To: design team
Subject: kick-off, foldable mini camera drone

People who buy our travel cameras keep asking for one that flies. We want a small four-rotor camera drone that folds and goes in a jacket pocket.

Needs:
- Take-off mass 249 g with its battery, so that owners stay in the lightest legal class (under 250 g). It carries nothing but its own camera.
- It hovers for 26 minutes (0.43 h) on 40 W, at 7.7 V.
- Folded, with its blades on, it is at most 160 x 110 x 65 mm. It opens and folds by hand, 5,000 times, and nothing may creep out of place in flight.
- The camera module is chosen: 1/1.28 inch, 50 megapixels, 14 x 12.8 mm across, with a 10.4 mm lens barrel. It must be held steady about three axes, and look from straight down to 30° above level. It needs 25° of roll and 20° of pan either way.
- It senses obstacles ahead, behind and below.
- It stands on flat ground with the level camera clear of it.
- The battery is changed by hand, and its case is of flame class V-0. It charges in the aircraft through USB-C (shell 8.94 x 3.26 mm). Pictures go on a microSD card (15 x 11 x 1 mm), changed without tools.
- It flies in dry air of up to 40 °C.

We plan 100,000 a year. This is a premium product: mass and feel come before cost, but minutes on the assembly line count.

We have our own presses, machining, light-metal casting, plastics and rubber moulding, wire and sheet work, paint shop and electronics line. Regular suppliers cover optics, motors, cells, cables, extrusions, sintered parts, fasteners and prototypes.

# The design

Places are in mm: x to the left, y from nose to tail, z up. The soles lie at z -1.5.

**1. What 249 g and 26 minutes ask of the rotors**

- Each rotor lifts 0.249 x 9.81 / 4 = 0.61 N. The blade tips run 65.1 mm from the shaft, a disc of 0.0133 m². The ideal power is T^1.5/√(2ρA) = 2.7 W each, or 10.7 W in all. The 40 W must cover that, the losses and the electronics.
- Tips at 50 mm would need 14 W ideal. If the losses grow in step, that is up to 52 W and, with a tenth of the charge kept for landing, as little as 18 minutes, so the long blades stay.
- Two cells of 3.85 V and 2,250 mAh hold 17.3 Wh; 40 W for 0.43 h takes 17.2 Wh.
- I expect to hover near 8,100 rpm. A half-efficient blade then takes 5.3 W, or 6.3 mN·m. The direct-drive 1403 motors give 9 rated and 13.5 peak.
- The peak current is 4 x 4 A for the motors plus 1.3 A, or 17.3 A; I allow 17.5 A. The battery plug carries 20 A and the 10 C cells give 22.5 A.

**2. Arms on two decks**

- Front and rear arms are 76.7 and 70.1 mm long. End to end on one level, with 19 mm motor pods, they need 166 mm, which is over the limit. So the front arms fold aft on an upper deck, and the rear arms fold forward under them.
- Each swings 114° about a vertical pin. Open, the front and rear shafts stand 132 mm apart, so the 130 mm discs just clear each other in plan.
- A one-piece propeller on the folded front arm would reach y 186 and make the package 188 mm long. Each blade therefore pivots on its own shoulder screw and is flung open.
- Arms, arm covers and blades are PA6-GF30, for stiffness in thin walls.

**3. A hinge that seats itself**

- Motor reaction tries to turn an open arm with up to 13.5 N·mm. Plain friction could hold that, but wouldn't bring the arm to its stop. A thumb catch would lock it there, at the price of more pieces in four places.
- I use two face cams and a spring. At a stop the spring gives 20 N on a ramp of 1.95 mm/rad, so 39 N·mm plus friction holds the arm. The cams drive it to the nearer stop from either side of mid-swing.
- Full throttle, about 1.3 N by estimate, tips the arm with 1.3 x 76.7 = 100 N·mm. The 2 mm pin carries this into the body above and below the arm's root.
- The pin's head and an E-clip take the spring's force, which would otherwise prise the shells apart.
- Cams and pins are hardened 420 stainless steel, because they rub at every fold.

**4. A body built round the battery**

- Cells side by side are 64.4 mm wide. With two pods that leaves 7.6 mm of the 110 for case, tunnel and gaps, and the folded blades alone overhang the pods by 12 mm. So the cells lie one on the other.
- The frame forms a tunnel for the pack, open at the tail. The top shell and belly cover close round it. All three are PC-ABS with walls of about 1 mm.
- Two latches on the pack catch by 0.8 mm. Each bends over 13.5 mm and is 1.7 mm thick: 1.5 x 1.7 x 0.82 / 13.5² = 1.1% strain.
- A rib in the tunnel stops a pack that is upside down before it meets the contacts.

**5. The camera in the nose**

- Under the belly, the 19.2 mm camera housing and 44.9 mm of body make 64.1 mm before there is any yaw motor or ground clearance. In a bay under the nose it shares the body's height.
- Three direct-drive motors turn yaw, roll and pitch; geared ones would bring backlash into the picture. An imbalance of 2 mm on some 17 g takes 0.33 mN·m of the 1.0 rated.
- The yaw arm, yoke and two camera halves are AZ91D magnesium, a third lighter than aluminium, with walls mostly 1.15 mm thick. They are stiff, and the housing sheds the camera's 0.8 W.
- Opposite the pitch motor the camera turns on a hollow axle in a 4 x 7 x 2 bearing, and its ribbon passes through.
- The gimbal hangs on four silicone dampers. Posts under the top shell stop its plate 0.9 mm up, so that a knock can't pull it off them.

**6. Heat, eyes and wires**

- The 2.5 W processor hangs under the main board. Its 13 x 13 x 0.35 pad costs 2.5 x 0.00035 / (3 x 0.000169) = 1.7 K. The heat sink's eight fins stand in an open window of the belly, so there is no fan.
- Six stereo cameras look ahead, behind and below in pairs, and a range sensor looks down.
- Three motor wires run through each arm, and an antenna's lead joins them in the front ones. A rubber grommet grips them before the hinge, and a slack loop in the body takes up the swing. The gimbal's flexes and ribbon follow its axes.
- The main board's sockets for leads hang under it, in the open until the belly cover goes on.

**7. Making 100,000 a year**

- Shells, arms, covers, visors, light window, eye rings, gimbal plate, blades and battery case: injection moulded, with draft on the main walls. A slide forms the tunnel.
- Yaw arm, yoke, camera halves and heat sink: die-cast in magnesium and painted. Only the seats of the idler bearing, the pitch motor and the camera's axles are milled; the screw holes in camera halves and heat sink are drilled.
- Hinge cams: metal injection moulded, since their ramps would be slow to cut.
- Hinge pins and blade screws: cold headed. Springs: coiled.
- Idler axle and cap: turned.
- Dampers, grommets and power button: pressed in rubber moulds.
- Four boards: etched and reflowed.
- Bought: motors, bearings, cameras, sensors, antennas, cells, plugs, flexes, clips and 42 standard screws.

**8. Assembly and service**

1. Fit battery plug, dampers and gimbal plate to the frame; build the gimbal and screw it to the plate.
2. Fit the tail visor, then the satellite and drive boards from above.
3. Pin and clip the front arms; bond in nose light, compass and visor.
4. Fit main board and heat sink from below and plug in all leads.
5. Pin the rear arms to the belly cover, and screw it on.
6. Solder the motor wires, then close the top shell with six screws from below.
7. Fit the front blades and slide in the pack.

The owner changes battery and card by hand, and blades with a 1.3 mm key. With the arms open and the pack out, six screws open the upper boards.

**9. Check against the brief**

- 249 g: not shown yet. I estimate about 246 g, too near the limit to count as met. With aluminium castings I estimate about 252 g, which is also over the 250 g of the legal class. Yaw arm, yoke, camera halves and heat sink have 6.7 cm³ of metal, and magnesium saves 6.7 x (2.7 - 1.8) = 6 g on them. It is less stiff and conducts less heat, so steadiness and cooling have to be tested with it, and a finished drone weighed, since the 246 g is an estimate.
- 26 minutes on 40 W at 7.7 V: missed. On paper the whole charge just lasts, with no reserve. An empty pack could drop the drone on someone, so the firmware starts to land it when a tenth of the charge is left. That leaves 0.9 x 17.3 / 40 = 0.39 h, or 23 minutes. Before release, cells must be found that hold 40 x 0.43 / 0.9 = 19.1 Wh, or 2,480 mAh each, within the 249 g and their present size, and still give 17.5 A. If none do, how many minutes would the buyer give up? The model still has the 2,250 mAh cells. The 40 W has to be measured too: 4 x 5.3 = 21 W at the shafts leaves 19 W for motor losses and electronics.
- Folded size: met, at about 140 x 99 x 57 mm of the 160 x 110 x 65 allowed. The blades are stiff, so their tips don't lie on each other.
- Folding by hand: met, since some 50 N·mm, or 50 / 70.1 = 0.7 N at the motor, turns an arm off its stop.
- 5,000 folds: to be tested. The pin has only 0.05 mm of play, so some hinges may turn stiffly; more play would let the rotors rock. The tolerances of pin and holes must be worked out before release.
- No creep in flight: to be tested in gusts and hard braking. The cams hold an arm with 39 N·mm against the motor's 13.5, and the latches hook the pack.
- Camera: the 14 x 12.8 mm module has 14.2 x 14.8 mm of room in its housing, and each axis alone has the travel asked (pitch -90° to 30°, roll 25°, yaw 20°), with pitch from -127° to 37°, roll from -34° to 33° and yaw of 25° either way. Steadiness, and the corners where the three combine, are to be tested.
- Obstacle sensing: all three directions covered; range to be tested.
- Standing: met, with 5.6 mm under the level camera. At 34° of roll the yoke reaches 17.4 sin 34° + 6.9 cos 34° = 15.5 mm below an axis 15.2 mm high, so the firmware keeps it level on the ground.
- V-0 case: not shown yet. Tray and lid are PC-ABS V0, but the rating depends on thickness, so the grade bought must be certified for their 1 mm walls.
- Battery by hand: the latches let go after 0.82 mm and can move about 1.0 mm; their pull and life are to be tested.
- USB-C and microSD: the openings fit, with 9.3 x 3.9 mm for the 8.94 x 3.26 shell and 12.4 x 2.3 mm for the 11 x 1 card, which a fingernail pushes. Both sockets are still missing from the model; charging is to be tested.
- 40 °C: to be tested, above all the drive board, shut in under the top shell.
- Cost and assembly minutes: not costed.

Two more weak spots: the top shell keeps only about 0.7 mm of skin over the front pins' sockets, whose strength in a knock has to be calculated, and the pin assignments of processor and radio must be confirmed by their makers before boards are ordered.

design.py (build123d, millimetres) builds the pieces and their assembly, and ends with product, the parts list, where each made piece names the folder of its shop programs. Its other words: bodies: what moves as one, the first standing still; joins: how the copies of a body hold; joints: a tree, each at 0 in the pose drawn; stops: copies that meet at the end of a range; followers: pushed along until they touch; springs: their two ends; cables: drawn only; order: each copy with the way it comes from, and how far; show: about six seconds of the product at work; limbs: a latch, tab or flap that bends as part of its piece; yearly: how many are made in a year; spec: the ratings, loads, sizes and flows of such a product; drives: what moves each axis; tools: tool points with their payload; balances: it walks, flies, swims or balances. Part 1 of 4:

FILE: design.py
"""Folding 249 g camera quadcopter with a three-axis gimbal, folded and standing on its legs.

x points to the aircraft's left, y from nose to tail, z up from the floor.
"""

import functools
import math

from build123d import *


# ---------------------------------------------------------------- sizes: general
WALL = 1.0
CAST_WALL = 1.15
DRAFT = 1.0
CORE_DRAFT = 0.6  # on ribs, bores and long cores
SKIN_DRAFT = 1.5
CAST_DRAFT = 2.0
SHUT_OFF = 3.0  # on the edges of windows, where steel shuts on steel
GLUE = 0.05  # bond line
SIDES = (1, -1)  # left, right
BOSS_D, PILOT_D, CLEAR_D, HEAD_ROOM = 3.2, 1.1, 1.6, 3.2  # for 1.4 mm thread-forming screws
SHORT_SCREW, LONG_SCREW, PILOT_DEPTH = 4, 7, 3.7
M16_D, M16_CLEAR, M16_PITCH = 1.6, 1.8, 0.35
M14_D, M14_PITCH = 1.4, 0.3
BOARD_T = 0.8

# ---------------------------------------------------------------- sizes: body
SEAM = 37.0  # top shell on the frame
BELLY_SEAM = 14.6  # frame on the belly cover
TAIL = 124.0
FLOOR = -1.5  # the soles of the legs, in the heights that the pieces share
SHOULDER_Y, SHELL_END, HIP_MID = 55.0, 129.0, 23.65  # the shoulders end; the top shell ends; the hips are widest
# y, half width, underside of the cheeks
CHEEK_ROWS = [(-3, 24.5, 29.5), (5, 27.0, 29.2), (13, 29.1, 29.0), (21, 30.6, 29.1), (30, 31.6, 29.4), (40, 32.1, 29.8), (59, 32.1, 30.1)]
# y at the seam, half width, crown, fullness, fall of the crown toward its sides, how far its middle runs ahead of its sides
CROWN_ROWS = [(-3.5, 23.6, 38.4, 3.0, -0.2, 0), (1.5, 25.3, 38.6, 3.0, -0.2, 4.0), (4.3, 26.3, 39.6, 3.0, -0.25, 6.0), (5.4, 26.8, 41.3, 3.0, -0.25, 6.5), (6.5, 27.3, 42.8, 3.2, -0.12, 6.5),
              (8.6, 28.0, 44.1, 3.4, 0.0, 6.2), (13, 29.1, 45.3, 3.4, 0.1, 5.4), (21, 30.6, 46.9, 3.5, 0.15, 3.3), (30, 31.6, 48.1, 3.8, 0.18, 1.2), (39, 32.1, 49.0, 4.1, 0.21, 0.1),
              (45, 32.1, 49.5, 4.25, 0.21, 0), (49, 32.1, 49.8, 4.3, 0.21, 0), (51.4, 31.7, 49.95, 4.3, 0.205, 0), (52.7, 30.3, 50.03, 4.5, 0.187, 0), (53.4, 28.2, 50.08, 4.8, 0.162, 0),
              (53.9, 26.0, 50.11, 5.1, 0.137, 0), (54.4, 23.9, 50.14, 5.6, 0.115, 0), (55.5, 22.0, 50.21, 6.1, 0.096, 0), (57.6, 21.2, 50.35, 6.2, 0.087, 0), (61.5, 21.2, 50.6, 5.8, 0.08, 0),
              (69, 21.3, 51.05, 5.2, 0.07, 0), (82, 21.55, 51.5, 4.8, 0.06, 0), (96, 22.0, 51.7, 4.7, 0.06, 0), (108, 22.2, 51.5, 4.6, 0.06, 0), (117, 22.2, 51.0, 4.5, 0.06, 0),
              (124, 21.7, 50.2, 4.2, 0.06, 0), (SHELL_END, 19.2, 48.3, 3.8, 0.06, 0)]
# y, half width, underside
BELLY_ROWS = [(44, 20.75, 8.8), (53, 20.75, 7.3), (64, 20.8, 6.8), (80, 21.1, 6.8), (97, 22.0, 6.8), (112, 22.25, 7.1), (125, 22.15, 9.0)]
# x, front, back, underside, top of the housings round the rear hinges; the first rows sweep them into the flank
HIP_ROWS = [(21.0, 94.6, 123.7, 9.6, 33.4), (21.6, 95.6, 123.7, 9.5, 32.4), (22.2, 97.6, 123.6, 9.2, 30.8), (23.1, 99.5, 123.5, 8.9, 29.4), (25.2, 100.3, 123.3, 8.6, 28.6),
            (28, 100.4, 122.8, 8.7, 28.1), (31.4, 100.6, 121.3, 9.6, 27.5), (34.1, 101.8, 118.6, 11.8, 26.4), (35.3, 104.8, 115.4, 15.4, 25.1)]
HIP_CORE = [(22.5, 114.3, 0.6), (24.2, 114.8), (28.2, 116.4), (29.6, 117.1, 0.4), (28.2, 120.0, 1), (22.5, 121.2, 0.6)]
EAR_CORES = [(25.1, 27.4, 102.9, 112.0, 27.1), (28.6, 31.6, 102.9, 106.4, 26.6)]  # from x, to x, from y, to y, top; over each rear arm's root
CHEEK_FULLNESS, BELLY_FULLNESS, HIP_FULLNESS, HIP_SKEW = 5, 6, (6, 3.2), (-0.3, -0.19)  # the hips are deepest in front; above and below
NOSE_R, NOSE_TIP = 58.0, -1.0  # the nose in plan
NOSE_PROFILE = [(3.2, 28.5), (0.9, 31.2, 5), (0.1, 34.5, 12), (0, SEAM), (0.3, 52)]  # set-back, height
FLANK = [(21.2, 26), (21.2, SHOULDER_Y), (21.5, 80), (22.0, 96), (22.2, 104), (22.0, TAIL + 0.35, 2.2)]  # half plan of the frame's middle, at the seam
WIDEST = [(80, SEAM - 0.2), (96, HIP_MID)]  # y, z: the flank's widest line falls from the seam to the hips
BAY_FRONT, BAY_HALF, BAY_WIDE, BAY_WALL, BAY_FLOOR = 5.8, 17.5, 19.4, 39.5, 8.8
BAY_SILL = (13.5, 38.2, 11.4)  # half width, front, top: the floor steps up across the rear wall, clear of the yoke's bracket
BAY_RIM = [(20, 31), (27.5, 29.6), (33.4, 24.5, 12), (36.3, 17.5, 20), (37.0, BAY_FLOOR)]  # front edge of the bay's side walls
BULKHEAD = 47.0  # front of the battery tunnel
ROOF, DECK = 39.5, 15.9  # outer faces of the tunnel at the tail
TUNNEL = [(17.9, 17.1, 1.5), (20.35, 19.3, 1.5), (20.35, 35.3, 1.5), (17.9, 38.3, 1.5)]  # half section at the tail
TUNNEL_DRAFT, TUNNEL_FILLET = 0.52, 0.6
ROOF_WINDOWS = [(55, 67.5, 13), (75, 106.5, 15)]  # from, to, half width
DECK_WINDOWS = [(55, 66.5, 13), (96, 112.5, 12)]  # between them the deck shields the cells from the processor
WIRE_GROOVE = (19.8, 21.35, 102.7, 105.3)  # the rear motors' wires rise in the tunnel's walls
RAIL_X, RAIL_T, RAIL_Z, RAIL_END = 18.7, 1.1, (23.6, 30.6), 106.3  # rails bar these grooves and guide the pack past them
NOSE_SCREWS = [(25.5, 20.7), (23.8, 33.6)]
NOSE_SCREW_SEAT = 35.8
TAIL_SCREW, TAIL_SCREW_SEAT, TAIL_BOSS, DRIVER_HOLE = (15.0, 119.5), 39.6, 41.0, 3.0  # driven from below through the belly and the main board
HIP_SCREW, HIP_SCREW_SEAT, BELLY_SCREW = (26.0, 119.0), 13.0, (15.5, 51.0)
SINK_SCREWS = [(15.5, 70.0), (-15.5, 70.0), (15.5, 106.0), (-15.5, 106.0)]
DRIVE_SCREWS = [(14.5, 71.5), (-14.5, 71.5), (14.5, 110.0), (-14.5, 110.0)]
BOARD_POST = (7.6, 119.5)  # backs the main board behind its plugs
SATELLITE_SCREWS = [(13.5, 52.0), (-13.5, 52.0)]
UPPER_BOARDS, MAIN_BOARD = 42.4, 12.0  # undersides
USB_X, USB_W, USB_H = 0.0, 9.3, 3.9  # round a USB Type-C shell of 8.94 x 3.26
TAIL_LIGHT_X = -11.0
CARD_Y, CARD_W, NAIL_W = 84.0, 12.4, 7.0  # slot for a microSD card, 11 wide, in the right flank, and the notch that it is pushed by
DOWN_EYES, RANGER, RANGER_W, DOWN_WINDOW = [(0, 57.0), (0, 112.0)], (-8.0, 112.0), 4.4, 4.5
AIR_INLET, SINK_WINDOW = (13.2, 10.3), (12.2, 71.0, 104.0)  # half width, sill; half width, front, back
COMPASS, COMPASS_AT = (4.0, 3.0, 1.2), (0.0, 3.7, 32.0)  # in the nose, far from the battery's wires

# ---------------------------------------------------------------- sizes: eyes and lights
EYE_X, EYE_Z, EYE_R, EYE_SEAT = 21.0, 35.3, 5.95, 2.3
EYE_RING_D, EYE_RING_BORE, EYE_RING_T, EYE_BACK = 9.4, 7.4, 1.0, 3.6
VISOR_R, VISOR_TIP, VISOR_TOP = 95.0, -2.15, 41.25
LIGHT_HALF, LIGHT_LOW = 6.3, 35.1
LENS_D, LENS_L, STEREO_W, STEREO_T = 3.5, 2.0, 5.0, 2.4  # stereo camera module
TAIL_EYE_X, TAIL_EYE_Z = 10.0, 42.6
TAIL_VISOR, TAIL_VISOR_Y, TAIL_FOOT = (13.5, 38.7, 46.1, 3.2), (127.2, 129.0), (6.5, 118.5, 1.2)  # half width, low, high, radius; faces; half width, front, thickness

# ---------------------------------------------------------------- sizes: arms, hinges, rotors
FOLD = 114.0  # swing of each arm
ROOT_R, ARM_OUT, ARM_IN, ARM_STEP, ARM_FULLNESS = 4.8, 4.72, 3.2, 10.2, 4
ARMS = {
    # tilt: the motor leans away from the hinge
    # rows: x, outer face, inner face, underside, top. seam: x, z. leg: front, back, half width at the pod and at the floor, offset
    # skirt: lower edge of the pod. round: radii of the leg's inner edges, of its toe and of its sole. screws: of the cover, along the arm
    "front": dict(hinge=(27.3, 44.9), heading=86.0, opens=-1, length=76.7, cheek=33.4, ear=43.0, clip_sunk=0.45, pod=44.6, tilt=-1.0,
                  rows=[(0, ARM_OUT, ARM_IN, 31.9, 46.0), (11, ARM_OUT, ARM_IN, 31.9, 46.1), (25, 4.7, 3.2, 33.2, 46.4), (39, 4.6, 3.2, 34.6, 46.6),
                        (52, 4.6, 3.3, 35.7, 46.5), (62, 5.0, 3.9, 35.6, 45.6), (67.5, 6.1, 5.4, 34.9, 44.8), (71.5, 7.6, 7.4, 34.5, 44.2)],
                  seam=[(11, 33.55), (52, 37.3), (61, 37.3), (71.5, 36.2)], leg=((2.6, 8.9, 3.9), (3.0, 6.9, 3.2), -2.0), skirt=34.4, round=(0.5, 1.7, 0.4), screws=(27, 55)),
    "rear": dict(hinge=(30.3, 109.5), heading=-87.3, opens=1, length=70.1, cheek=BELLY_SEAM, ear=23.35, clip_sunk=0.0, pod=18.9, tilt=2.0,
                 rows=[(0, ARM_OUT, ARM_IN, 11.4, 23.9), (11, ARM_OUT, ARM_IN, 11.4, 23.2), (24, 4.5, 3.2, 11.7, 22.6), (37, 4.2, 3.3, 11.9, 21.8),
                       (48, 4.0, 3.4, 11.9, 21.2), (56, 4.0, 3.6, 11.8, 20.4), (63.5, 4.3, 4.1, 11.6, 18.7)],
                 seam=[(11, 14.75), (36, 16.2), (63.5, 15.6)], leg=((3.0, 9.0, 5.1), (3.7, 8.5, 4.3), -0.7), skirt=9.3, round=(1.5, 2.4, 1.1), screws=(27, 43)),
}
END_PLAY = 0.15
NOTCH_X, GROMMET_AT, GROMMET_L = 5.95, (15.0, (ARM_IN - ARM_OUT) / 2, 3.0), 3.0  # the wires' way out of an arm, and their grip
POD_R, POD_RECESS, POD_FLOOR = 9.5, 3.0, 1.2
COVER_SCREW_Y, COVER_SEAT, COVER_BLOCK, WIRE_LANE = 0.7, -0.3, (2.4, 0.9), -1.85  # seat over the seam; half length and top of the block round it; the wires pass beside it
LEG_COVER_T, LEG_POCKET, ANTENNA = 1.2, 2.4, (3.0, 25.0, 0.8)  # strip in each front leg
LEG_COVER_TOP = 32.5  # under the pod, it leaves room in its seat for the gate's scar
COAX_WAY, GROMMET_SLIT = 2.6, 0.5  # the antenna's plug passes from the leg into the arm
PIN_D, PIN_L, PIN_HEAD, PIN_HEAD_H, PIN_HOLE, PIN_POINT = 2.0, 13.4, 3.4, 0.7, 2.05, 0.2
CLIP_GROOVE, CLIP_D, CLIP_T, CLIP_AT = 1.5, 4.0, 0.4, 11.45  # E-clip DIN 6799 1.5, and its place from the pin's head
PIN_GROOVE = (CLIP_AT - 0.04, CLIP_AT + CLIP_T + 0.01)
CAM_D, CAM_T, CAM_SUNK, CAM_EAR, CAM_PLAY = 5.6, 1.05, 1.4, (1.4, 3.6), 0.03  # the ears' width and reach
LOBE, LOBE_INSIDE = [(2, 1.15), (25, 0.85), (50, 0.0)], 1.8  # degrees from the crest, height; the lobes' inner radius
CAM_GAP = 2 * (LOBE[1][1] * (LOBE[2][0] - FOLD / 4) / (LOBE[2][0] - LOBE[1][0]))  # between the cams' discs at a stop
CAM_LIFT = 2 * LOBE[0][1] - CAM_GAP  # from a stop to the crest
CAM_BACK = 2 * CAM_T + CAM_GAP - CAM_SUNK + 0.01  # back of the sliding cam above the cheek
SPRING_D, SPRING_WIRE, SPRING_FITTED, SPRING_FREE = 5.5, 0.8, 5.4, 6.5  # 20 N at a stop, 35 N on the crest
SLEEVE_D = 3.7  # the arm's bearing on its pin reaches down inside the spring
BELL_D, BELL_LOW, BELL_TOP, BELL_SEAT = 17.6, 3.6, 9.2, 9.8  # heights above the motor's mounting face
MOTOR_BASE_D, MOTOR_BASE_T, MOTOR_SCREW_R, MOTOR_SHAFT = 15.6, 2.4, 4.5, 1.5
MOTOR_BEARING, MOTOR_BEARINGS_AT = (1.5, 4.0, 2.0), (0.8, 5.4)
STATOR_D, STATOR_Z, STATOR_T, STATOR_TUBE = 13.6, 4.2, 3.0, 5.2
PIVOT_R, HUB_D, HUB_H, HUB_FLOOR, HUB_BORE = 5.1, 5.5, 3.5, 2.02, 3.6
SEAT_D, STOP_BAR, HEEL_H, BLADE_LAG, BLADE_LEAD = 3.7, 2.0, 0.5, 110, 120  # a heel under each hub meets the bar between the seats, so far from straight out
SHOULDER_D, SHOULDER_L, BLADE_THREAD_L, RUN_OUT, BLADE_HEAD = 2.2, 2.1, 1.8, 0.35, (3.3, 1.1)
# x, leading edge y and z, trailing edge y and z, thickness, swell of the upper face toward the hub's top
BLADE_ROWS = [(0, 3.5, 1.9, -2.3, 2.2, 1.4, 0.55), (2.5, 4.5, 2.1, -2.6, 2.0, 1.4, 0.5), (5.5, 5.3, 2.3, -3.2, 1.5, 1.35, 0.3), (9, 5.8, 2.5, -4.9, 0.45, 1.25, 0.1),
              (13, 6.1, 2.7, -7.0, -1.1, 1.15, 0), (18, 6.3, 2.9, -7.9, -2.2, 1.1, 0), (26, 6.4, 3.0, -7.1, -1.9, 1.05, 0), (35, 6.3, 3.1, -6.0, -0.6, 1.0, 0),
              (44, 5.9, 3.2, -5.1, 0.7, 0.94, 0), (51, 5.2, 3.3, -4.8, 1.6, 0.9, 0), (55, 3.5, 3.3, -4.9, 2.1, 0.88, 0), (57.5, 1.2, 3.3, -5.2, 2.5, 0.84, 0),
              (59, -1.6, 3.2, -5.5, 2.8, 0.55, 0), (60, -4.7, 3.1, -5.7, 3.0, 0.25, 0)]
BLADE_EDGE, BLADE_CAMBER, SWELL_HALF = 0.28, 0.055, 2.8  # thickness at the leading and the trailing edge; camber as a share of the chord; half width of the swell
BLADE_WALL, BLADE_NOSE, BLADE_TAIL = 0.8, 0.6, 1.1  # short of its tip the section keeps a wall that fills, between a round nose and a tapered tail of these lengths
# Each rotor as folded: arm, side, hand (1 turns anticlockwise from above), heading of its pivots, headings of its two blades
ROTORS = {"front left": ("front", 1, -1, 0, (-104.9, -101.2)), "front right": ("front", -1, 1, 14, (-71.2, -67.7)),
          "rear left": ("rear", 1, 1, 3, (83.7, 81.7)), "rear right": ("rear", -1, -1, -3, (95.5, 93.2))}

# ---------------------------------------------------------------- sizes: gimbal, from where the pitch axis crosses the lens axis
GIMBAL = (2.1, 11.8, 13.7)
ROLL_X, YAW_Y = -2.1, 6.0
CAMERA_R, CAMERA_END_R, CAMERA_HALF, CAMERA_FLAT = 9.6, 7.0, 10.3, 7.9
SNOUT_R, SNOUT_FRONT, SNOUT_BLEND, WINDOW_D, WINDOW_T, BARREL_D = 7.45, -9.9, 0.8, 12.8, 0.6, 10.4
CAMERA_SCREW, CAMERA_SCREW_SEAT, CAMERA_SLIT = (8.65, 4.5), 4.3, 0.25  # four screws draw the halves shut on hub and axle
M12_D, M12_PILOT, M12_CLEAR, M12_HEAD, M12_L, M12_DEPTH = 1.2, 0.95, 1.3, (2.0, 0.8), 7, 3.4
MODULE, MODULE_BACK, CAMERA_PLUG = (7.0, 6.4, 3.2), 5.0, (7.0, 2.4, 1.0)  # half sizes; its rear face; the plug that passes the axle lengthwise
PITCH_STOPS, STOP_X, STOP_R, STOP_ANGLE = (-127, 37), (0.3, 2.7), (9.9, 11.0), 3  # a rib on the yoke meets the snout, or a lug on the housing
FIN_COUNT, FIN_PITCH = 7, 2.1
YOKE_R, YOKE_IN, YOKE_OUT, YOKE_WEB, YOKE_BACK, YOKE_HUB = 6.9, 10.7, 15.3, 11.9, 15.3, 16.0
YOKE_CORNER = (10.7, 10.0)  # where the slanted corner leaves the back and the side
YOKE_CHAMFER = 0.5
WEB_WINDOWS, WEB_LEAD_Z = [(4.6, 7.8), (-10.5, -7.4)], 3.4
YAW_HALF, YAW_TOP, YAW_UNDER, YAW_FRONT, YAW_BACK, YAW_PARTING, YAW_BEND = 7.1, 18.5, 13.9, 16.5, 20.8, 15.0, 6.5
POST_Y, POST_HALF, POST_TOP = (13.4, 17.2), 2.0, 24.8
ROLL_CAP_D, PITCH_CAP_D, PITCH_CAP_H, BRACKET_X, BRACKET_BACK = 12.4, 13.6, 2.7, (5.5, 9.1), 22.7
CAP_D, CAP_FACE_D, CAP_H, CAP_SPIGOT = 12.0, 8.0, 1.0, (9.0, 0.5)
GM_FLANGE_D, GM_FLANGE_T, GM_BELL_D, GM_SHOULDER, GM_HUB_D, GM_HUB_FLAT, GM_HUB_L = 11.7, 0.8, 10.4, 4.8, 4.0, 1.6, 1.6  # gimbal motor
GM_TAB, GM_TAB_PLAY = (2.3, 5.55, 6.6, 1.8), 0.08  # its terminal block keys the stator: width, from and to what radius, height
IDLER, IDLER_X = (4.0, 7.0, 2.0), 11.7  # ball bearing: bore, outside, width
IDLER_SEAT, PITCH_SEAT = 6.99, 11.73  # N7; bored for the stator's flange
AXLE_D, AXLE_JOURNAL, AXLE_POINT, AXLE_BORE, AXLE_COLLAR, AXLE_SPAN = 4.0, 3.975, 0.15, 3.2, 5.0, (8.8, 13.6)  # the inner ring slides on and is bonded
BUSH_BORE, BUSH_D, BUSH_L, BUSH_FLANGE, BUSH_SLIT = 2.4, 3.15, 5.0, (3.8, 0.5), 0.6
PLATE_Z, PLATE_T, PLATE_BOSS_D, HUB_WASHER = 35.0, 1.2, 8.0, (1.7, 5.5, 0.4)
HUB_SHORT = 0.15  # the yaw motor's hub ends so far under its washer
PLATE_POSTS, PLATE_POST_D, PLATE_RISE = [(14.5, 14.5), (16.0, 27.0)], 1.4, 0.9
DAMPERS, DAMPER_PAD, DAMPER_D, DAMPER_WAIST, DAMPER_NECK, DAMPER_BARB = [(21.5, 14.5), (23.5, 27.0)], 31.8, 5.0, 1.6, 2.8, (3.8, 0.9)

# ---------------------------------------------------------------- sizes: battery
PACK_FRONT, PACK_HALF, PACK_SEAM, PACK_WALL, PACK_END, PACK_PLAY = 48.4, 17.3, 27.7, 1.0, 137.0, 0.2
PACK_PLAN, END_WALL = [(PACK_HALF, PACK_FRONT, 2), (PACK_HALF, TAIL + 0.6, 6), (15.3, 130.4, 6), (10.0, PACK_END, 4)], 1.2
CELL, CELL_Y, CELL_SEAL = (32.2, 67.0, 7.8), 55.4, 3.0  # the foam and the gap under the lid let the cells swell by a tenth
CELL_FOAM, END_FOAM, CROSS_WALL_HALF, GUSSET_X = (24.0, 60.0, 1.0), (24.0, 15.0, 1.0), 12.5, 10.0
LATCH_ROOT, LATCH_CATCH, LATCH_END, LATCH_LOW = 109.0, 122.5, 128.5, 19.8
LATCH_X, LATCH_T, LATCH_BARB, LATCH_TUCK = (18.2, 18.5), 1.7, 0.95, 0.8  # inner face at the root and at the catch; the barb catches by 0.8; the end turns in behind the tail
PACK_FLANGE, PACK_FILLET = (20.9, 1.1), (0.5, 1.3)  # half width and thickness; inside and outside the case's corners
KEY_HALF, KEY_END, KEY_TOP, KEY_PLAY = 0.7, 52.6, 20.6, 0.5  # a rib in the tunnel stops a pack that is upside down, short of the contacts
PLUG_W, PLUG_H, PLUG_L, BLADE_PITCH, BLADE_COUNT = 14.0, 5.0, 2.6, 2.0, 6
PLUG_PANEL, PLUG_BARB, PLUG_SPRING = 1.35, 0.4, (11.0, 0.45)  # it snaps into a wall so thick; length and thickness of the webs that carry its barbs
PACK_BOARD, PACK_BOARD_Y, BUTTON_D, SWITCH = (28.0, 16.0), 129.6, 5.0, (4.2, 3.2, 2.5)

# ---------------------------------------------------------------- sizes: boards and heat sink
MAIN_OUTLINE = (18.5, 47.5, 122.6)  # half width, front, back
DRIVE_OUTLINE = (17.5, 68.0, 113.5)
SATELLITE_OUTLINE = (16.5, 41.0, 66.0)
PATCH, PATCH_Y = (18.0, 18.0, 4.0), 53.5
CHIP, CHIP_Y = (14.0, 14.0, 1.3), 84.0
THERMAL_PAD = (13.0, 13.0, 0.35)  # squeezed from 0.5
SINK_Y, SINK_HALF, SINK_T, SINK_EAR = (67.9, 108.1), 13.0, 1.1, 9.6
SINK_FIN, SINK_FIN_T, SINK_FIN_PITCH, SINK_FINS = 2.2, 1.3, 3.0, 8
SINK_TOP = MAIN_BOARD - CHIP[2] - THERMAL_PAD[2]
PHASE_X, PHASE_Y, PHASE_PITCH = 15.8, {"front": 82.5, "rear": 98.0}, 4.4  # the motors' pads on the drive board
POWER_PAD, GAUGE_PAD, DRIVE_SOCKET = (9.6, 71.2), (6.6, 74.8), (0.0, 70.6)
SATELLITE_SOCKET, PATCH_FEED = (3.0, 49.4), (-2.6, 52.6)
# All sockets for leads hang under the main board, where they lie open until the belly cover goes on
SOCKETS = {"drive": (-4.6, 50.4), "satellite": (7.4, 50.4), "left antenna": (15.4, 57.4), "right antenna": (-15.4, 57.4), "gimbal": (-8.5, 57.0), "down front": (7.5, 57.0),
           "tail": (-11.5, 63.6), "camera": (-3.0, 63.6), "nose": (10.5, 63.6), "down rear": (8.0, 112.0), "ranger": (-9.2, 118.4)}
FLEX_SOCKET, FLEX_TONGUE, FLEX_BACK = (6.5, 2.9, 1.2), (5.3, 1.5, 0.8), (7.0, 4.0, 0.4)  # a 20-way stacking pair of 0.5 pitch, and the stiffener on its flex
CONTACT_GRIP = 0.03
# The pack's plus lies at -x, in the pack and in the aircraft
PLUS_SIDE = -1
PACK_PADS = {"cells plus": (-11.2, 0.7), "plus": (-11.2, -3.1), "cells minus": (11.2, 0.7), "minus": (11.2, -3.1), "tap": (0.0, 6.2), "data": (-5.2, -6.3), "clock": (-7.8, -6.3)}


# ---------------------------------------------------------------- sketches and solids that many pieces use
def spot(along, u, v, w):
    """A point of an outline (u, v) that lies at w along "x", "y" or "z"."""
    return Vector({"x": (w, u, v), "y": (u, w, v), "z": (u, v, w)}[along])


def outline(corners, w, along="z", inset=0.0):
    """A closed outline through corners (u, v) or (u, v, radius), moved inward by inset. w is its level, or rows (v, level)."""
    points = [Vector(c[0], c[1]) for c in corners]
    ring = list(zip(points[-1:] + points[:-1], points, points[1:] + points[:1]))
    sense = math.copysign(1, sum(p.cross(q).Z for _, p, q in ring))
    runs = []
    for (before, p, after), corner in zip(ring, corners):
        a, b = (p - before).normalized(), (after - p).normalized()
        inward = Vector(-a.Y - b.Y, a.X + b.X) * (sense / (1 + a.dot(b)))
        p, turn = p + inward * inset, math.atan2(a.cross(b).Z, a.dot(b))
        r = max(corner[2] - inset * sense * math.copysign(1, turn), 0.1) if len(corner) > 2 else 0
        reach, bulge = r * abs(math.tan(turn / 2)), r * (1 / math.cos(turn / 2) - 1)
        runs.append([spot(along, q.X, q.Y, between(w, q.Y) if isinstance(w, list) else w) for q in ([p - a * reach, p + (b - a).normalized() * bulge, p + b * reach] if r else [p])])
    edges = []
    for run, following in zip(runs, runs[1:] + runs[:1]):
        if len(run) == 3:
            edges.append(Edge.make_three_point_arc(*run))
        if (following[0] - run[-1]).length > 1e-6:
            edges.append(Edge.make_line(run[-1], following[0]))
    return Wire(edges)


def slab(corners, start, end, draft=0.0, along="z", inset=0.0):
    """An outline extruded from start to end; it narrows by the draft on its way."""
    first = outline(corners, start, along, inset)
    if not draft:
        return Solid.extrude(Face(first), spot(along, 0, 0, end - start))
    return Solid.make_loft([first, outline(corners, end, along, inset + abs(end - start) * slope(draft))], ruled=True)


def peg(u, v, d, start, end, draft=0.0, along="z"):
    """A round boss or hole, d across at start; it narrows by the draft on its way."""
    length, on = abs(end - start), Plane(spot(along, u, v, start), z_dir=spot(along, 0, 0, end - start))
    return Solid.make_cone(d / 2, d / 2 - length * slope(draft), length, on) if draft else Solid.make_cylinder(d / 2, length, on)


def turned(profile, along="z", at=(0, 0), inset=0.0):
    """A profile of (radius, place along the axis) revolved about that axis."""
    plane, corners = {"x": ("z", [(c[1], c[0], *c[2:]) for c in profile]), "y": ("z", profile), "z": ("y", profile)}[along]
    return Solid.revolve(Face(outline(corners, 0, plane, inset)), 360, Axis((0, 0, 0), spot(along, 0, 0, 1))).moved(Location(spot(along, *at, 0)))


def slope(degrees):
    return math.tan(math.radians(degrees))


def rect(u0, u1, v0, v1, r=0):
    return [(u, v, r) if r else (u, v) for u, v in ((u0, v0), (u1, v0), (u1, v1), (u0, v1))]


def whole(half):
    """An outline from its half on the positive side."""
    return [*half, *((-c[0], *c[1:]) for c in reversed(half) if c[0])]


def sided(corners, side):
    return [(side * c[0], *c[1:]) for c in corners]


def pairs(places):
    return [(side * x, y) for x, y in places for side in SIDES]


def swung(corners, origin, heading, hand=1):
    """Corners given along a heading, laid at origin."""
    c, s = math.cos(math.radians(heading)), math.sin(math.radians(heading))
    return [(origin[0] + p[0] * c - hand * p[1] * s, origin[1] + p[0] * s + hand * p[1] * c, *p[2:]) for p in corners]


def between(rows, x):
    """The second column of rows at x, on straight lines."""
    x = min(max(x, rows[0][0]), rows[-1][0])
    return next(a[1] + (b[1] - a[1]) * (x - a[0]) / (b[0] - a[0]) for a, b in zip(rows, rows[1:]) if x <= b[0])


def arch(along, w, u0, u1, base, crown, fullness, camber=0.0, lead=0.0, skew=0.0, steps=20):
    """A smooth half section from u0 to u1 at the base, up or down to the crown. Fullness 2 is an ellipse, 6 nearly square.
    Its middle runs ahead of w by lead, and it is higher toward u1 by the share skew."""
    half, high, points = (u1 - u0) / 2, crown - base, []
    lean = slope(SKIN_DRAFT) * abs(high)
    for k in range(steps + 1):
        c, s = math.cos(k * math.pi / steps), abs(math.sin(k * math.pi / steps))
        r = (abs(c) ** fullness + s ** fullness) ** (-1 / fullness)
        across, rise = r * c, r * s
        points.append(spot(along, u0 + half + (half - lean * rise) * across, base + high * rise * (1 - camber * across ** 2 + skew * across), w - lead * (1 - across ** 2)))
    ways = [spot(along, -lean, way * high * (1 - camber + way * skew), 0) * (math.pi / steps) for way in (1, -1)]
    return Edge.make_spline(points, ways, parameters=list(range(steps + 1)), scale=False)


def faired(rows):
    """Rows along the smooth curve that the given ones guide: each corner between them is cut off twice."""
    for _ in range(2):
        cuts = [tuple(u + (v - u) * t for u, v in zip(a, b)) for a, b in zip(rows, rows[1:]) for t in (0.25, 0.75)]
        rows = [rows[0], *cuts[1:-1], rows[-1]]
    return rows


def hull(along, rows):
    """A solid lofted through half sections; each row holds the sizes of an arch."""
    arches = [arch(along, *row) for row in rows]
    return Solid.make_loft([Wire([a, Edge.make_line(a @ 1, a @ 0)]) for a in arches])


def layer(low, high):
    return slab(rect(-150, 150, -150, 150), low, high)


def cam_disc(at, heading, start, end, play=0.0):
    """A hinge cam's outline: round, with two ears across the heading."""
    width, reach = CAM_EAR
    ears = swung(rect(-width / 2 - play, width / 2 + play, -reach - 2 * play, reach + 2 * play, 0.3), at, heading)
    return peg(*at, CAM_D + 2 * play, start, end).fuse(slab(ears, start, end))


# ---------------------------------------------------------------- body
def nose(inset=0.0):
    """All that lies behind the rounded front of both shells."""
    profile = [(0, 20), (NOSE_R - 6, 20), *((NOSE_R - c[0], *c[1:]) for c in NOSE_PROFILE), (0, NOSE_PROFILE[-1][1])]
    front = turned([(max(c[0] - inset, 0), *c[1:]) for c in profile], at=(0, NOSE_TIP + NOSE_R))
    return front.rotate(Axis((0, NOSE_TIP + NOSE_R, 0), (0, 0, 1)), 90)


def ahead_of_nose(inset=0.0):
    return slab(rect(-34, 34, -8, 12), 22, 51).cut(nose(inset))


@functools.cache
def crown(inset=0.0):
    """The top shell's skin, or with an inset the room inside it. It rolls down to the visor, and sweeps in behind the shoulders."""
    base, sections = SEAM - 0.3 - inset / 2, []
    for before, (y, half, top, n, camber, lead), after in zip(CROWN_ROWS[:1] + CROWN_ROWS, CROWN_ROWS, CROWN_ROWS[1:] + CROWN_ROWS[-1:]):
        run = after[0] - before[0]
        flare, climb = math.atan2(after[1] - before[1], run), min(abs(after[2] - before[2]) / run, 0.8)
        half -= inset * math.cos(flare)
        sections.append((y + inset * math.sin(flare), -half, half, base, top - inset * (0.05 + math.hypot(1, climb)), n, camber, lead))
    return hull("y", faired(sections))


def cheeks(inset=0.0):
    """The frame's skin under the nose and shoulders, or the room inside it."""
    return hull("y", [(y - inset * (y < 0), inset - half, half - inset, SEAM + 0.3 + inset / 2, low + inset, CHEEK_FULLNESS) for y, half, low in CHEEK_ROWS])


def flanks():
    """The frame's middle, drafted both ways from its widest line."""
    def plan(z):
        ridges = [between(WIDEST, corner[1]) for corner in FLANK]
        return whole([(x + slope(DRAFT) * (SEAM - ridge - abs((z or ridge) - ridge)), *rest) for (x, *rest), ridge in zip(FLANK, ridges)])

    return Solid.make_loft([outline(plan(z), z or WIDEST) for z in (SEAM + 0.5, None, BAY_FLOOR)], ruled=True)


@functools.cache
def hip(side):
    """The housing round a rear hinge; it is widest just above the arm."""
    return Solid.make_loft([Wire([arch("x", side * x, y0, y1, HIP_MID, z, n, skew=skew, steps=16) for z, n, skew in zip((top, low), HIP_FULLNESS, HIP_SKEW)])
                            for x, y0, y1, low, top in faired(HIP_ROWS)])


def on_arm(kind, corners, swing=0.0):
    """Corners given along a left arm (x to the motor, y toward its inner face), in plan."""
    arm = ARMS[kind]
    return swung(corners, arm["hinge"], arm["heading"] + arm["opens"] * swing, -arm["opens"])


def hinge_plan(kind, side):
    """The recess that an arm's root swings in. Its two long faces are the stops."""
    closed = on_arm(kind, [(-3.2, 5.3), (7.0, 5.3), (7.0, ARM_IN + 0.01), (22, ARM_IN + 0.01), (22, -20)])
    opened = on_arm(kind, [(22, -ARM_OUT - 0.01), (-1.5, -ARM_OUT - 0.01)], FOLD)
    return sided([*closed, *opened], side)


def hinge_recess(kind, side, start, end, draft=CORE_DRAFT):
    x, y = ARMS[kind]["hinge"]
    return slab(hinge_plan(kind, side), start, end, -draft).fuse(peg(side * x, y, 2 * ROOT_R + 0.6, start, end, -CORE_DRAFT))


def cam_heading(kind, side):
    """The fixed cam's lobes point to the middle of the swing."""
    heading = ARMS[kind]["heading"] + ARMS[kind]["opens"] * FOLD / 2
    return heading if side > 0 else 180 - heading


def pin_seat(kind):
    """The pin's head lies so far down that its clip bears on the arm's root."""
    return ARMS[kind]["ear"] - END_PLAY - ARMS[kind]["clip_sunk"] + 0.01 - CLIP_AT


def hinge_seat(kind, side):
    """Keyed pocket for the fixed cam, and the pin's hole and counterbore under it."""
    (x, y), z = ARMS[kind]["hinge"], ARMS[kind]["cheek"]
    pocket = cam_disc((side * x, y), cam_heading(kind, side), z - CAM_SUNK, z + 0.5, CAM_PLAY / 2)
    return [pocket, peg(side * x, y, PIN_HOLE, pin_seat(kind) - 1, z), peg(side * x, y, PIN_HEAD + 0.3, pin_seat(kind), pin_seat(kind) - 5, -DRAFT)]


def pin_socket(kind, side):
    """Steadies the pin's tip, over a recess for its clip where that stands proud."""
    (x, y), z = ARMS[kind]["hinge"], ARMS[kind]["ear"]
    hole = peg(side * x, y, PIN_HOLE, z - 0.5, pin_seat(kind) + PIN_L + 0.15)
    return hole if ARMS[kind]["clip_sunk"] else hole.fuse(peg(side * x, y, CLIP_D + 0.9, z - 0.5, z + CLIP_T))


def pilot(x, y, mouth, way, depth=PILOT_DEPTH):
    return peg(x, y, PILOT_D, mouth - 0.1 * way, mouth + way * depth)


def eye_notch(side, low, high):
    """Room for the back of an eye and its camera, open toward the seam."""
    r = EYE_R
    return [slab(rect(side * EYE_X - r, side * EYE_X + r, EYE_Z - r - low, EYE_Z + r + high, r), -4, EYE_SEAT + 1.1 + GLUE, along="y"),
            slab(sided(rect(EYE_X - 4.6, EYE_X + 3, EYE_Z - 3 - low, EYE_Z + 3 + high, 0.6), side), 0, 9, along="y")]


def behind_eye(side):
    """Opens the top shell's thin nose wall behind an eye's barrel."""
    x = side * EYE_X
    return slab(rect(x - EYE_R, x + EYE_R, SEAM - 8, EYE_Z + EYE_R, EYE_R), 0, 6, along="y") & slab(sided(rect(10, EYE_X + 1.2, -4, 8), side), SEAM - 1, 50, DRAFT)


def tail_rake(inset=0.0):
    """All that lies behind the top shell's raked tail."""
    y = SHELL_END - 0.2 - inset
    return slab([(y, SEAM - 2), (y - 0.7, SEAM + 16), (y + 6, SEAM + 16), (y + 6, SEAM - 2)], -25, 25, along="x")


def tail_face(z):
    return SHELL_END - 0.2 - 0.7 * (z - SEAM + 2) / 18


def tail_notches():
    """The top shell's tail is open for the pack and for the rear cameras' visor."""
    half, _, high, r = TAIL_VISOR
    return [slab(rect(-PACK_HALF - 0.3, PACK_HALF + 0.3, SEAM - 1, TUNNEL[-1][1] + 0.2), TAIL + 1, TAIL + 7, along="y"),
            slab(whole([(half + 0.1 + (high - SEAM + 1) * slope(SHUT_OFF), SEAM - 1), (half + 0.1, high + 0.1, r)]), TAIL + 1, TAIL + 7, along="y")]


def make_top_shell():
    ear = ARMS["front"]["ear"]
    with BuildPart() as room:
        add(crown(WALL))
        add([ahead_of_nose(WALL), tail_rake(WALL)], mode=Mode.SUBTRACT)
        for side in SIDES:
            x, y = ARMS["front"]["hinge"]
            stop_wall = on_arm("front", [(-1.5, -ARM_OUT + 1), (9, -ARM_OUT + 1), (9, -ARM_OUT - 1.45), (-1.5, -ARM_OUT - 1.45)], FOLD)
            add(slab(sided(stop_wall, side), SEAM - 2, 52, -CORE_DRAFT), mode=Mode.SUBTRACT)
            add(peg(side * x, y, 4.6, ear - 1, 52, -DRAFT), mode=Mode.SUBTRACT)  # boss for the hinge pin
        add([slab(sided(rect(x - BOSS_D / 2, 36, y - BOSS_D / 2, y + BOSS_D / 2, 1.5), side), SEAM - 2, 53, -CORE_DRAFT) for x, y in NOSE_SCREWS for side in SIDES], mode=Mode.SUBTRACT)
        add([peg(x, y, BOSS_D, TAIL_BOSS, 53, -CORE_DRAFT) for x, y in pairs([TAIL_SCREW])], mode=Mode.SUBTRACT)
        # posts stop the gimbal plate before a knock from below can pull it off its dampers
        add([peg(x, y, PLATE_POST_D, PLATE_Z + PLATE_T + PLATE_RISE, 53, -CORE_DRAFT) for x, y in pairs(PLATE_POSTS)], mode=Mode.SUBTRACT)
    with BuildPart() as shell:
        add(crown())
        add([ahead_of_nose(), tail_rake(), layer(20, SEAM)], mode=Mode.SUBTRACT)
        add(room.part, mode=Mode.SUBTRACT)
        for side in SIDES:
            add([hinge_recess("front", side, ear, SEAM - 1, SHUT_OFF), pin_socket("front", side), *eye_notch(side, 3, 0)], mode=Mode.SUBTRACT)
            add(behind_eye(side), mode=Mode.SUBTRACT)
        add(tail_notches(), mode=Mode.SUBTRACT)
        add([pilot(x, y, SEAM, 1, 3.4) for x, y in pairs(NOSE_SCREWS)], mode=Mode.SUBTRACT)
        add([pilot(x, y, TAIL_BOSS, 1) for x, y in pairs([TAIL_SCREW])], mode=Mode.SUBTRACT)
    return shell.part


def taper(y):
    """How far the tunnel's faces have closed in at y."""
    return (TAIL + 1 - y) * slope(TUNNEL_DRAFT)


def tunnel():
    """The battery's way in between its rails, with grooves over it for two screw heads, and the key and the plug's window at its end."""
    back = TAIL + 1
    rails = [slab(sided(rect(RAIL_X, 23, z - RAIL_T / 2, z + RAIL_T / 2), side), RAIL_END, BULKHEAD - 1, -TUNNEL_DRAFT, "y") for z in RAIL_Z for side in SIDES]
    lead_in = slab(whole([(RAIL_X - 0.1, RAIL_END - 1), (RAIL_X + 0.6, RAIL_END + 0.1)]), DECK, ROOF)
    key = slab(rect(-KEY_HALF, KEY_HALF, DECK, KEY_TOP), BULKHEAD - 1, KEY_END, DRAFT, "y")
    way = slab(whole(TUNNEL), back, BULKHEAD, TUNNEL_DRAFT, "y")
    way = way.fillet(TUNNEL_FILLET, way.faces().sort_by(Axis.Y)[0].edges()).cut(key, *(rail.cut(lead_in) for rail in rails))
    grooves = [slab(rect(x - 1.7, x + 1.7, SEAM - 2, TAIL_SCREW_SEAT + 0.08), back, y - 1.8, CORE_DRAFT, "y") for x, y in pairs([TAIL_SCREW])]
    window = slab(rect(-PLUG_W / 2, PLUG_W / 2, PACK_SEAM - PLUG_H / 2, PACK_SEAM + PLUG_H / 2), BULKHEAD + 1, BULKHEAD - 1.6, 0, "y", -GLUE)
    return way.fuse(*grooves, window)


def bay_wells():
    """The gimbal's opening, the recess of the bay's rear wall, and the cable shaft behind it."""
    opening = slab(whole([(BAY_HALF, BAY_FRONT, 4), (BAY_HALF, 24), (BAY_WIDE - 0.5, 27), (BAY_WIDE - 0.5, 30)]), 28, 33, -SHUT_OFF)
    (half, front, high), back = BAY_SILL, BAY_WALL - 0.8
    recess = slab(whole([(BAY_WIDE, 26.5), (BAY_WIDE, back), (half, back), (half, BAY_WALL)]), BAY_FLOOR + 1.2, 40, -CORE_DRAFT)
    sill = slab([(front, BAY_FLOOR), (BAY_WALL + 1, BAY_FLOOR), (BAY_WALL + 1, high), (front + 0.6, high), (front + 0.04, high - 0.5)], -half - 0.1, half + 0.1, along="x")
    shaft = slab(rect(-BAY_WIDE + 0.2, BAY_WIDE - 0.2, BAY_WALL + 1.55, BULKHEAD - 1.5, 1), BAY_FLOOR - 1, 40, -CORE_DRAFT)
    return [opening, recess.cut(sill), shaft]


def under_sill():
    return slab(rect(0.3 - BAY_SILL[0], BAY_SILL[0] - 0.3, 35, BAY_WALL - 0.15), BAY_FLOOR + 1.3, BAY_FLOOR - 1, -CORE_DRAFT)


def light_notch():
    return slab(whole([(LIGHT_HALF - 0.9, LIGHT_LOW), (LIGHT_HALF + 0.3, SEAM + 0.6)]), -4, 0.9, along="y")


def front_wire_way(side):
    """The wires of a front arm rise here into the top shell."""
    return slab(sided(rect(20.75, 23, 49.7, 52.3), side), ARMS["front"]["cheek"], 40, -DRAFT)


def latch_wells():
    """The barbs catch behind their rear faces."""
    out = LATCH_X[1] + LATCH_T + LATCH_BARB + 0.15
    return [slab(sided(rect(18.6, out, LATCH_CATCH - 4.4, LATCH_CATCH + 0.1), side), PACK_SEAM + 0.5, BELLY_SEAM - 1, -CORE_DRAFT) for side in SIDES]


def wire_grooves():
    return [slab(sided(rect(*WIRE_GROOVE), side), ROOF + 0.1, BELLY_SEAM - 1, TUNNEL_DRAFT) for side in SIDES]


def tunnel_windows():
    return [slab(rect(-half, half, y0, y1, 2), z - 3, z + 3) for z, windows in ((ROOF, ROOF_WINDOWS), (DECK, DECK_WINDOWS)) for y0, y1, half in windows]


def beyond_tunnel(z, way):
    """All that lies over the roof (1) or under the deck (-1); they slope with the tunnel."""
    return slab([(40, z - way * taper(40)), (TAIL + 1, z), (TAIL + 1, z + 9 * way), (40, z + 9 * way)], -25, 25, along="x")

def make_frame():
    front, rear = ARMS["front"], ARMS["rear"]
    with BuildPart() as room:  # inside the nose, round the gimbal plate
        add(cheeks(1.1))
        add(ahead_of_nose(1.3), mode=Mode.SUBTRACT)
        stop_wall = on_arm("front", [(12, -ARM_OUT - 1.6), (-5, -ARM_OUT - 1.6)], FOLD)
        add(slab(whole([(36, -5), (36, stop_wall[0][1]), stop_wall[1], (BAY_WIDE - 1, BULKHEAD - 3)]), 29, 40, -CORE_DRAFT), mode=Mode.INTERSECT)
        add([peg(x, y, HEAD_ROOM + 1.9, SEAM + 1, 28, -CORE_DRAFT) for x, y in pairs(NOSE_SCREWS)], mode=Mode.SUBTRACT)
        add([peg(x, y, DAMPER_D + 1.6, DAMPER_PAD, 28, -DRAFT) for x, y in pairs(DAMPERS)], mode=Mode.SUBTRACT)
        x, y, z = COMPASS_AT
        add(slab(rect(x - 2.4, x + 2.4, -2, y + 2.5), z - GLUE, 28, -DRAFT), mode=Mode.SUBTRACT)
    with BuildPart() as waist:
        add(flanks())
        rim = [(10, 31), *BAY_RIM, (37.1, 0), (10, 0)]
        add([slab(rim, -25, 25, along="x"), slab([(44, BELLY_SEAM), (130, BELLY_SEAM), (130, 0), (43.6, 0)], -25, 25, along="x")], mode=Mode.SUBTRACT)
        add([hip(side).cut(layer(0, BELLY_SEAM)) for side in SIDES])
    with BuildPart() as frame:
        add(cheeks())
        add(slab(whole([(40, -8), (40, 48.6), (21.1, SHOULDER_Y, 4), (21.0, SHOULDER_Y + 3.5)]), SEAM + 1, 28, DRAFT), mode=Mode.INTERSECT)
        add(ahead_of_nose(), mode=Mode.SUBTRACT)
        add([waist.part, *(peg(x, y, 9.3, front["cheek"] - 0.1, front["cheek"] - 2.6, 25) for x, y in pairs([front["hinge"]]))])
        add([layer(SEAM, 50), slab(rect(-40, 40, TAIL, 140), 0, 50)], mode=Mode.SUBTRACT)
        add(room.part, mode=Mode.SUBTRACT)
        # the roof stands inside the top shell and locates it
        add(slab(whole([(19.8, BULKHEAD - 1.1), (19.8, 70), (20.2, 100), (20.1, TAIL)]), SEAM, ROOF).cut(beyond_tunnel(ROOF, 1)))
        add([slab(rect(x - 2.7, x + 2.7, y - 2.8, TAIL), ROOF - 0.5, TAIL_BOSS) for x, y in pairs([TAIL_SCREW])])
        add(slab(rect(-TAIL_SCREW[0], TAIL_SCREW[0], TAIL_FOOT[1] - 0.5, TAIL), ROOF - 0.5, ROOF + 0.1))  # level pad for the tail visor
        add([peg(x, y, BOSS_D, UPPER_BOARDS, SEAM, -DRAFT) for x, y in DRIVE_SCREWS + SATELLITE_SCREWS])
        # under the tunnel hangs the main board
        add(slab(whole([(19.55, BULKHEAD - 3), (19.9, 100), (20.6, 102), (20.6, TAIL - WALL)]), BELLY_SEAM - 0.5, DECK + 1) & beyond_tunnel(DECK, -1), mode=Mode.SUBTRACT)
        add([peg(x, y, BOSS_D, MAIN_BOARD + BOARD_T, DECK + 1, -DRAFT) for x, y in SINK_SCREWS + pairs([BELLY_SCREW])])
        add([peg(x, y, 1.8, MAIN_BOARD + BOARD_T + 0.03, DECK + 0.5, -DRAFT) for x, y in pairs([BOARD_POST])])
        add([tunnel(), *bay_wells(), under_sill(), *latch_wells(), *wire_grooves()], mode=Mode.SUBTRACT)
        add(tunnel_windows(), mode=Mode.SUBTRACT)
        for side in SIDES:
            add([hinge_recess("front", side, front["cheek"], SEAM + 0.5, SHUT_OFF), hinge_recess("rear", side, rear["ear"], BELLY_SEAM - 1)], mode=Mode.SUBTRACT)
            add([*hinge_seat("front", side), pin_socket("rear", side), *eye_notch(side, 0, 3)], mode=Mode.SUBTRACT)
            cores = [slab(sided(rect(22.2, 23.65, 102.6, 113, 0.6), side), BELLY_SEAM - 1, 28.0, CORE_DRAFT),  # keep the hips' walls even
                     *(slab(sided(rect(*plan, 0.6), side), rear["ear"] - 0.1, top, DRAFT) for *plan, top in EAR_CORES),
                     slab(sided(HIP_CORE, side), BELLY_SEAM - 1, 25.2, CORE_DRAFT).cut(peg(side * HIP_SCREW[0], HIP_SCREW[1], BOSS_D, BELLY_SEAM - 2, 27, -CORE_DRAFT))]
            wire_ways = [front_wire_way(side), slab(sided(rect(19, 25.5, 102, 106.2), side), BELLY_SEAM - 1, DECK + 1)]
            add(cores + wire_ways, mode=Mode.SUBTRACT)
        add([light_notch(), *tail_ports(), nail_notch(DECK, BELLY_SEAM - 1), slab(rect(USB_X - USB_W / 2, USB_X + USB_W / 2, TAIL - 9, TAIL + 1), BELLY_SEAM, DECK + 2)], mode=Mode.SUBTRACT)
        for x, y in pairs(NOSE_SCREWS):
            add([peg(x, y, CLEAR_D, 35, 38), peg(x, y, HEAD_ROOM - 0.2, NOSE_SCREW_SEAT, 27, -CORE_DRAFT)], mode=Mode.SUBTRACT)
        for x, y in pairs([TAIL_SCREW]):
            add([peg(x, y, CLEAR_D, SEAM, UPPER_BOARDS), peg(x, y, 4, 15, 18)], mode=Mode.SUBTRACT)  # and a hole under it for the driver
        for x, y in pairs(DAMPERS):
            add([peg(x, y, DAMPER_NECK + 0.05, 30, 33), peg(x, y, DAMPER_BARB[0] + 0.5, DAMPER_PAD - PLATE_T, 28)], mode=Mode.SUBTRACT)
        add([pilot(x, y, UPPER_BOARDS, -1) for x, y in DRIVE_SCREWS + SATELLITE_SCREWS], mode=Mode.SUBTRACT)
        add([pilot(x, y, MAIN_BOARD + BOARD_T, 1, 6) for x, y in SINK_SCREWS + pairs([BELLY_SCREW])], mode=Mode.SUBTRACT)
        add([pilot(x, y, BELLY_SEAM, 1, 6) for x, y in pairs([HIP_SCREW])], mode=Mode.SUBTRACT)
    return frame.part


def tail_ports():
    """Openings along the belly seam for the USB-C socket, the tail light and the memory card."""
    top = MAIN_BOARD + BOARD_T
    return [slab(rect(USB_X - USB_W / 2, USB_X + USB_W / 2, top - 0.15, top - 0.15 + USB_H, 0.6), TAIL - 9, TAIL + 1, along="y"),
            slab(rect(TAIL_LIGHT_X - 2, TAIL_LIGHT_X + 2, top + 0.2, BELLY_SEAM + 0.4), TAIL - 1.6, TAIL + 1, along="y"),
            slab(rect(CARD_Y - CARD_W / 2, CARD_Y + CARD_W / 2, top - 0.1, BELLY_SEAM + 0.4), -23, -19, along="x")]


def nail_notch(start, end):
    """A fingernail pushes the card in here, and its socket throws it out by 4 mm."""
    return slab(rect(-23, -19, CARD_Y - NAIL_W / 2, CARD_Y + NAIL_W / 2), start, end, -DRAFT)


def belly(inset=0.0):
    return hull("y", [(y - inset * (y < 50), inset - half, half - inset, BELLY_SEAM + 0.3 + inset / 2, low + inset * (1.05 if 50 < y < 110 else 1.35), BELLY_FULLNESS) for y, half, low in BELLY_ROWS])


def belly_rake(inset=0.0):
    return slab([(TAIL - inset, BELLY_SEAM + 1), (TAIL - 0.3 - inset, 5), (130, 5), (130, BELLY_SEAM + 1)], -40, 40, along="x")


def air_ways():
    """Air and the leads come in from the shaft over the front sill; it leaves past the heat sink's fins, which stand in the window."""
    (inlet, sill), (half, front, back) = AIR_INLET, SINK_WINDOW
    return [slab(rect(-inlet, inlet, BELLY_ROWS[0][0] - 1, BELLY_ROWS[0][0] + 2), sill, BELLY_SEAM + 1, -DRAFT), slab(rect(-half, half, front, back, 1.5), 5, 9)]


def make_belly_cover():
    with BuildPart() as room:
        add(belly(WALL))
        add(belly_rake(WALL), mode=Mode.SUBTRACT)
        add([peg(x, y, HEAD_ROOM + 1.8, MAIN_BOARD, 5, -DRAFT) for x, y in pairs([BELLY_SCREW])], mode=Mode.SUBTRACT)
    with BuildPart() as cover:
        add(belly())
        add([hip(side) for side in SIDES])
        add([layer(BELLY_SEAM, 40), belly_rake(), slab(rect(-25, 25, 30, BELLY_ROWS[0][0] + 0.1), 0, 20)], mode=Mode.SUBTRACT)
        add(room.part, mode=Mode.SUBTRACT)
        for side in SIDES:
            add(hinge_seat("rear", side), mode=Mode.SUBTRACT)
            add(slab(sided(rect(19, 26.2, WIRE_GROOVE[2], 115.5, 1), side), BELLY_SEAM + 1, 11.2, DRAFT), mode=Mode.SUBTRACT)  # wire way from the hinge
            add([slab(sided(rect(27.4, *plan, 0.7), side), BELLY_SEAM + 1, low, DRAFT) for *plan, low in ((30.6, 103.2, 105.4, 11.0), (30.0, 113.6, 115.6, 12.6))], mode=Mode.SUBTRACT)  # keep the walls even
        for (x, y), seat in [(p, MAIN_BOARD - 2) for p in pairs([BELLY_SCREW])] + [(p, HIP_SCREW_SEAT) for p in pairs([HIP_SCREW])]:
            add([peg(x, y, CLEAR_D, seat - 1, seat + 2.9), peg(x, y, HEAD_ROOM - 0.2, seat, 5, -DRAFT)], mode=Mode.SUBTRACT)
        add([peg(x, y, DOWN_WINDOW, 5, 10) for x, y in [*DOWN_EYES, RANGER]], mode=Mode.SUBTRACT)
        add(air_ways(), mode=Mode.SUBTRACT)
        add([*tail_ports(), *(peg(x, y, DRIVER_HOLE, 11, 5, -DRAFT) for x, y in pairs([TAIL_SCREW]))], mode=Mode.SUBTRACT)
        add(nail_notch(MAIN_BOARD - 0.6, BELLY_SEAM + 1), mode=Mode.SUBTRACT)
    return cover.part


def make_visor():
    bridge = whole([(EYE_X, VISOR_TOP - 0.05), (EYE_X, EYE_Z - EYE_R + 0.3), (17.3, 30.8), (12.6, SEAM, 5.5)])
    with BuildPart() as visor:
        add(slab(bridge, 6, -3, DRAFT, "y", -0.08))
        add([peg(side * EYE_X, EYE_Z, 2 * EYE_R + 0.2, 9, -3, DRAFT, "y") for side in SIDES])
        add(peg(0, VISOR_TIP + VISOR_R, 2 * VISOR_R, 20, 50), mode=Mode.INTERSECT)
        add(nose(-GLUE), mode=Mode.SUBTRACT)
        for side in SIDES:
            x = side * EYE_X
            add(peg(x, EYE_Z, 2 * EYE_R - 0.15, 0, EYE_SEAT + 1.1, DRAFT, "y"))
            add(peg(x, EYE_Z, EYE_RING_D + 2 * GLUE, EYE_SEAT, -4, -DRAFT, "y"), mode=Mode.SUBTRACT)
            add(slab(rect(x - 0.8, x + 0.8, EYE_Z, EYE_Z + EYE_RING_D / 2 + 0.5, 0.3), EYE_SEAT, -4, -DRAFT, "y"), mode=Mode.SUBTRACT)  # room for the ring's gate mark
            add(slab(rect(x - 2.8, x + 2.8, EYE_Z - 2.8, EYE_Z + 2.8, 0.4), EYE_BACK, 10, -DRAFT, "y"), mode=Mode.SUBTRACT)
            add(peg(x, EYE_Z, EYE_RING_BORE - 2 * GLUE, EYE_SEAT, EYE_SEAT - 0.6, DRAFT, "y"))  # centres the ring
            add(peg(x, EYE_Z, 5.4, EYE_SEAT + 0.5, EYE_BACK, 0, "y"))  # seat of the camera
            add(peg(x, EYE_Z, LENS_D + 2 * GLUE, 0, 8, 0, "y"), mode=Mode.SUBTRACT)
    return visor.part


def make_eye_ring():
    with BuildPart() as ring:
        with BuildSketch():
            Circle(EYE_RING_D / 2)
            Circle(EYE_RING_BORE / 2, mode=Mode.SUBTRACT)
        extrude(amount=EYE_RING_T)
    return ring.part


def make_light_window():
    with BuildPart() as window:
        add(slab(whole([(LIGHT_HALF - 0.93, LIGHT_LOW + GLUE), (LIGHT_HALF, SEAM - GLUE)]), 0.8, -3, DRAFT, "y"))
        add(peg(0, NOSE_TIP - 0.6 + NOSE_R, 2 * NOSE_R, 30, 40), mode=Mode.INTERSECT)
    return window.part


def make_tail_visor():
    """Its foot is bonded on the tunnel's roof, so the rear cameras are wired before the top shell goes on."""
    (half, low, high, r), (inner, outer), (foot, front, thick) = TAIL_VISOR, TAIL_VISOR_Y, TAIL_FOOT
    with BuildPart() as visor:
        add(slab(whole([(half + (high - low) * slope(SHUT_OFF), low, 0.6), (half, high, r)]), inner, outer, 3, "y"))
        add(slab(rect(-foot, foot, ROOF + 0.1, ROOF + 0.2 + thick), inner, front, CORE_DRAFT, "y"))
        add(slab(rect(-foot + 1, foot - 1, low + 0.1, ROOF + 0.5), inner, TAIL + GLUE, CORE_DRAFT, "y"))  # butts on the frame's tail
        add([peg(side * TAIL_EYE_X, TAIL_EYE_Z, LENS_D + 2 * GLUE, inner - 1, outer + 1, 0, "y") for side in SIDES], mode=Mode.SUBTRACT)
    return visor.part


def make_stereo_camera():
    """The lens points to +z from the face that is bonded."""
    with BuildPart() as module:
        add(slab(rect(-STEREO_W / 2, STEREO_W / 2, -STEREO_W / 2, STEREO_W / 2, 0.4), -STEREO_T, 0))
        add(peg(0, 0, LENS_D, 0, LENS_L - 0.25))
        add(peg(0, 0, 1.0, LENS_L, LENS_L - 0.5, 35), mode=Mode.SUBTRACT)
    return module.part


def make_range_sensor():
    with BuildPart() as module:
        add(slab(rect(-RANGER_W / 2, RANGER_W / 2, -RANGER_W / 2, RANGER_W / 2), -STEREO_T, 0))
        add(peg(0, 0, LENS_D, 0, LENS_L - 0.25))
    return module.part


def make_lamp():
    """A light-emitting diode on a finger of the nose flex, behind the nose window."""
    with BuildPart() as lamp:
        add(slab(rect(-1.75, 1.75, -0.7, 0.7), -1.2, 0))
    return lamp.part


# ---------------------------------------------------------------- arms: the hinge on the z axis, the motor toward +x, the outer face toward -y
def under_seam(kind, lift=0.0):
    seam = [(x, z + lift) for x, z in ARMS[kind]["seam"]]
    return slab([(-30, -20), (-30, seam[0][1]), *seam, (120, seam[-1][1]), (120, -20)], -30, 30, along="y")


def spar(kind, inset=0.0):
    """The arm's skin above its seam, or the wire channel inside it."""
    arm = ARMS[kind]
    return hull("x", [(x + inset * (x > 60), inset - out, inner - inset, between(arm["seam"], x) - 0.6 - inset / 2, top - inset * (1.05 + 0.45 * (x > 60)), ARM_FULLNESS) for x, out, inner, _, top in arm["rows"]])


def keel(kind, inset=0.0):
    """The skin of the cover under the arm, or the room inside it."""
    arm = ARMS[kind]
    return hull("x", [(x + inset * (x > 60), inset - out, inner - inset, between(arm["seam"], x) + 0.5 + inset / 2, low + inset, 3) for x, out, inner, low, _ in arm["rows"]])
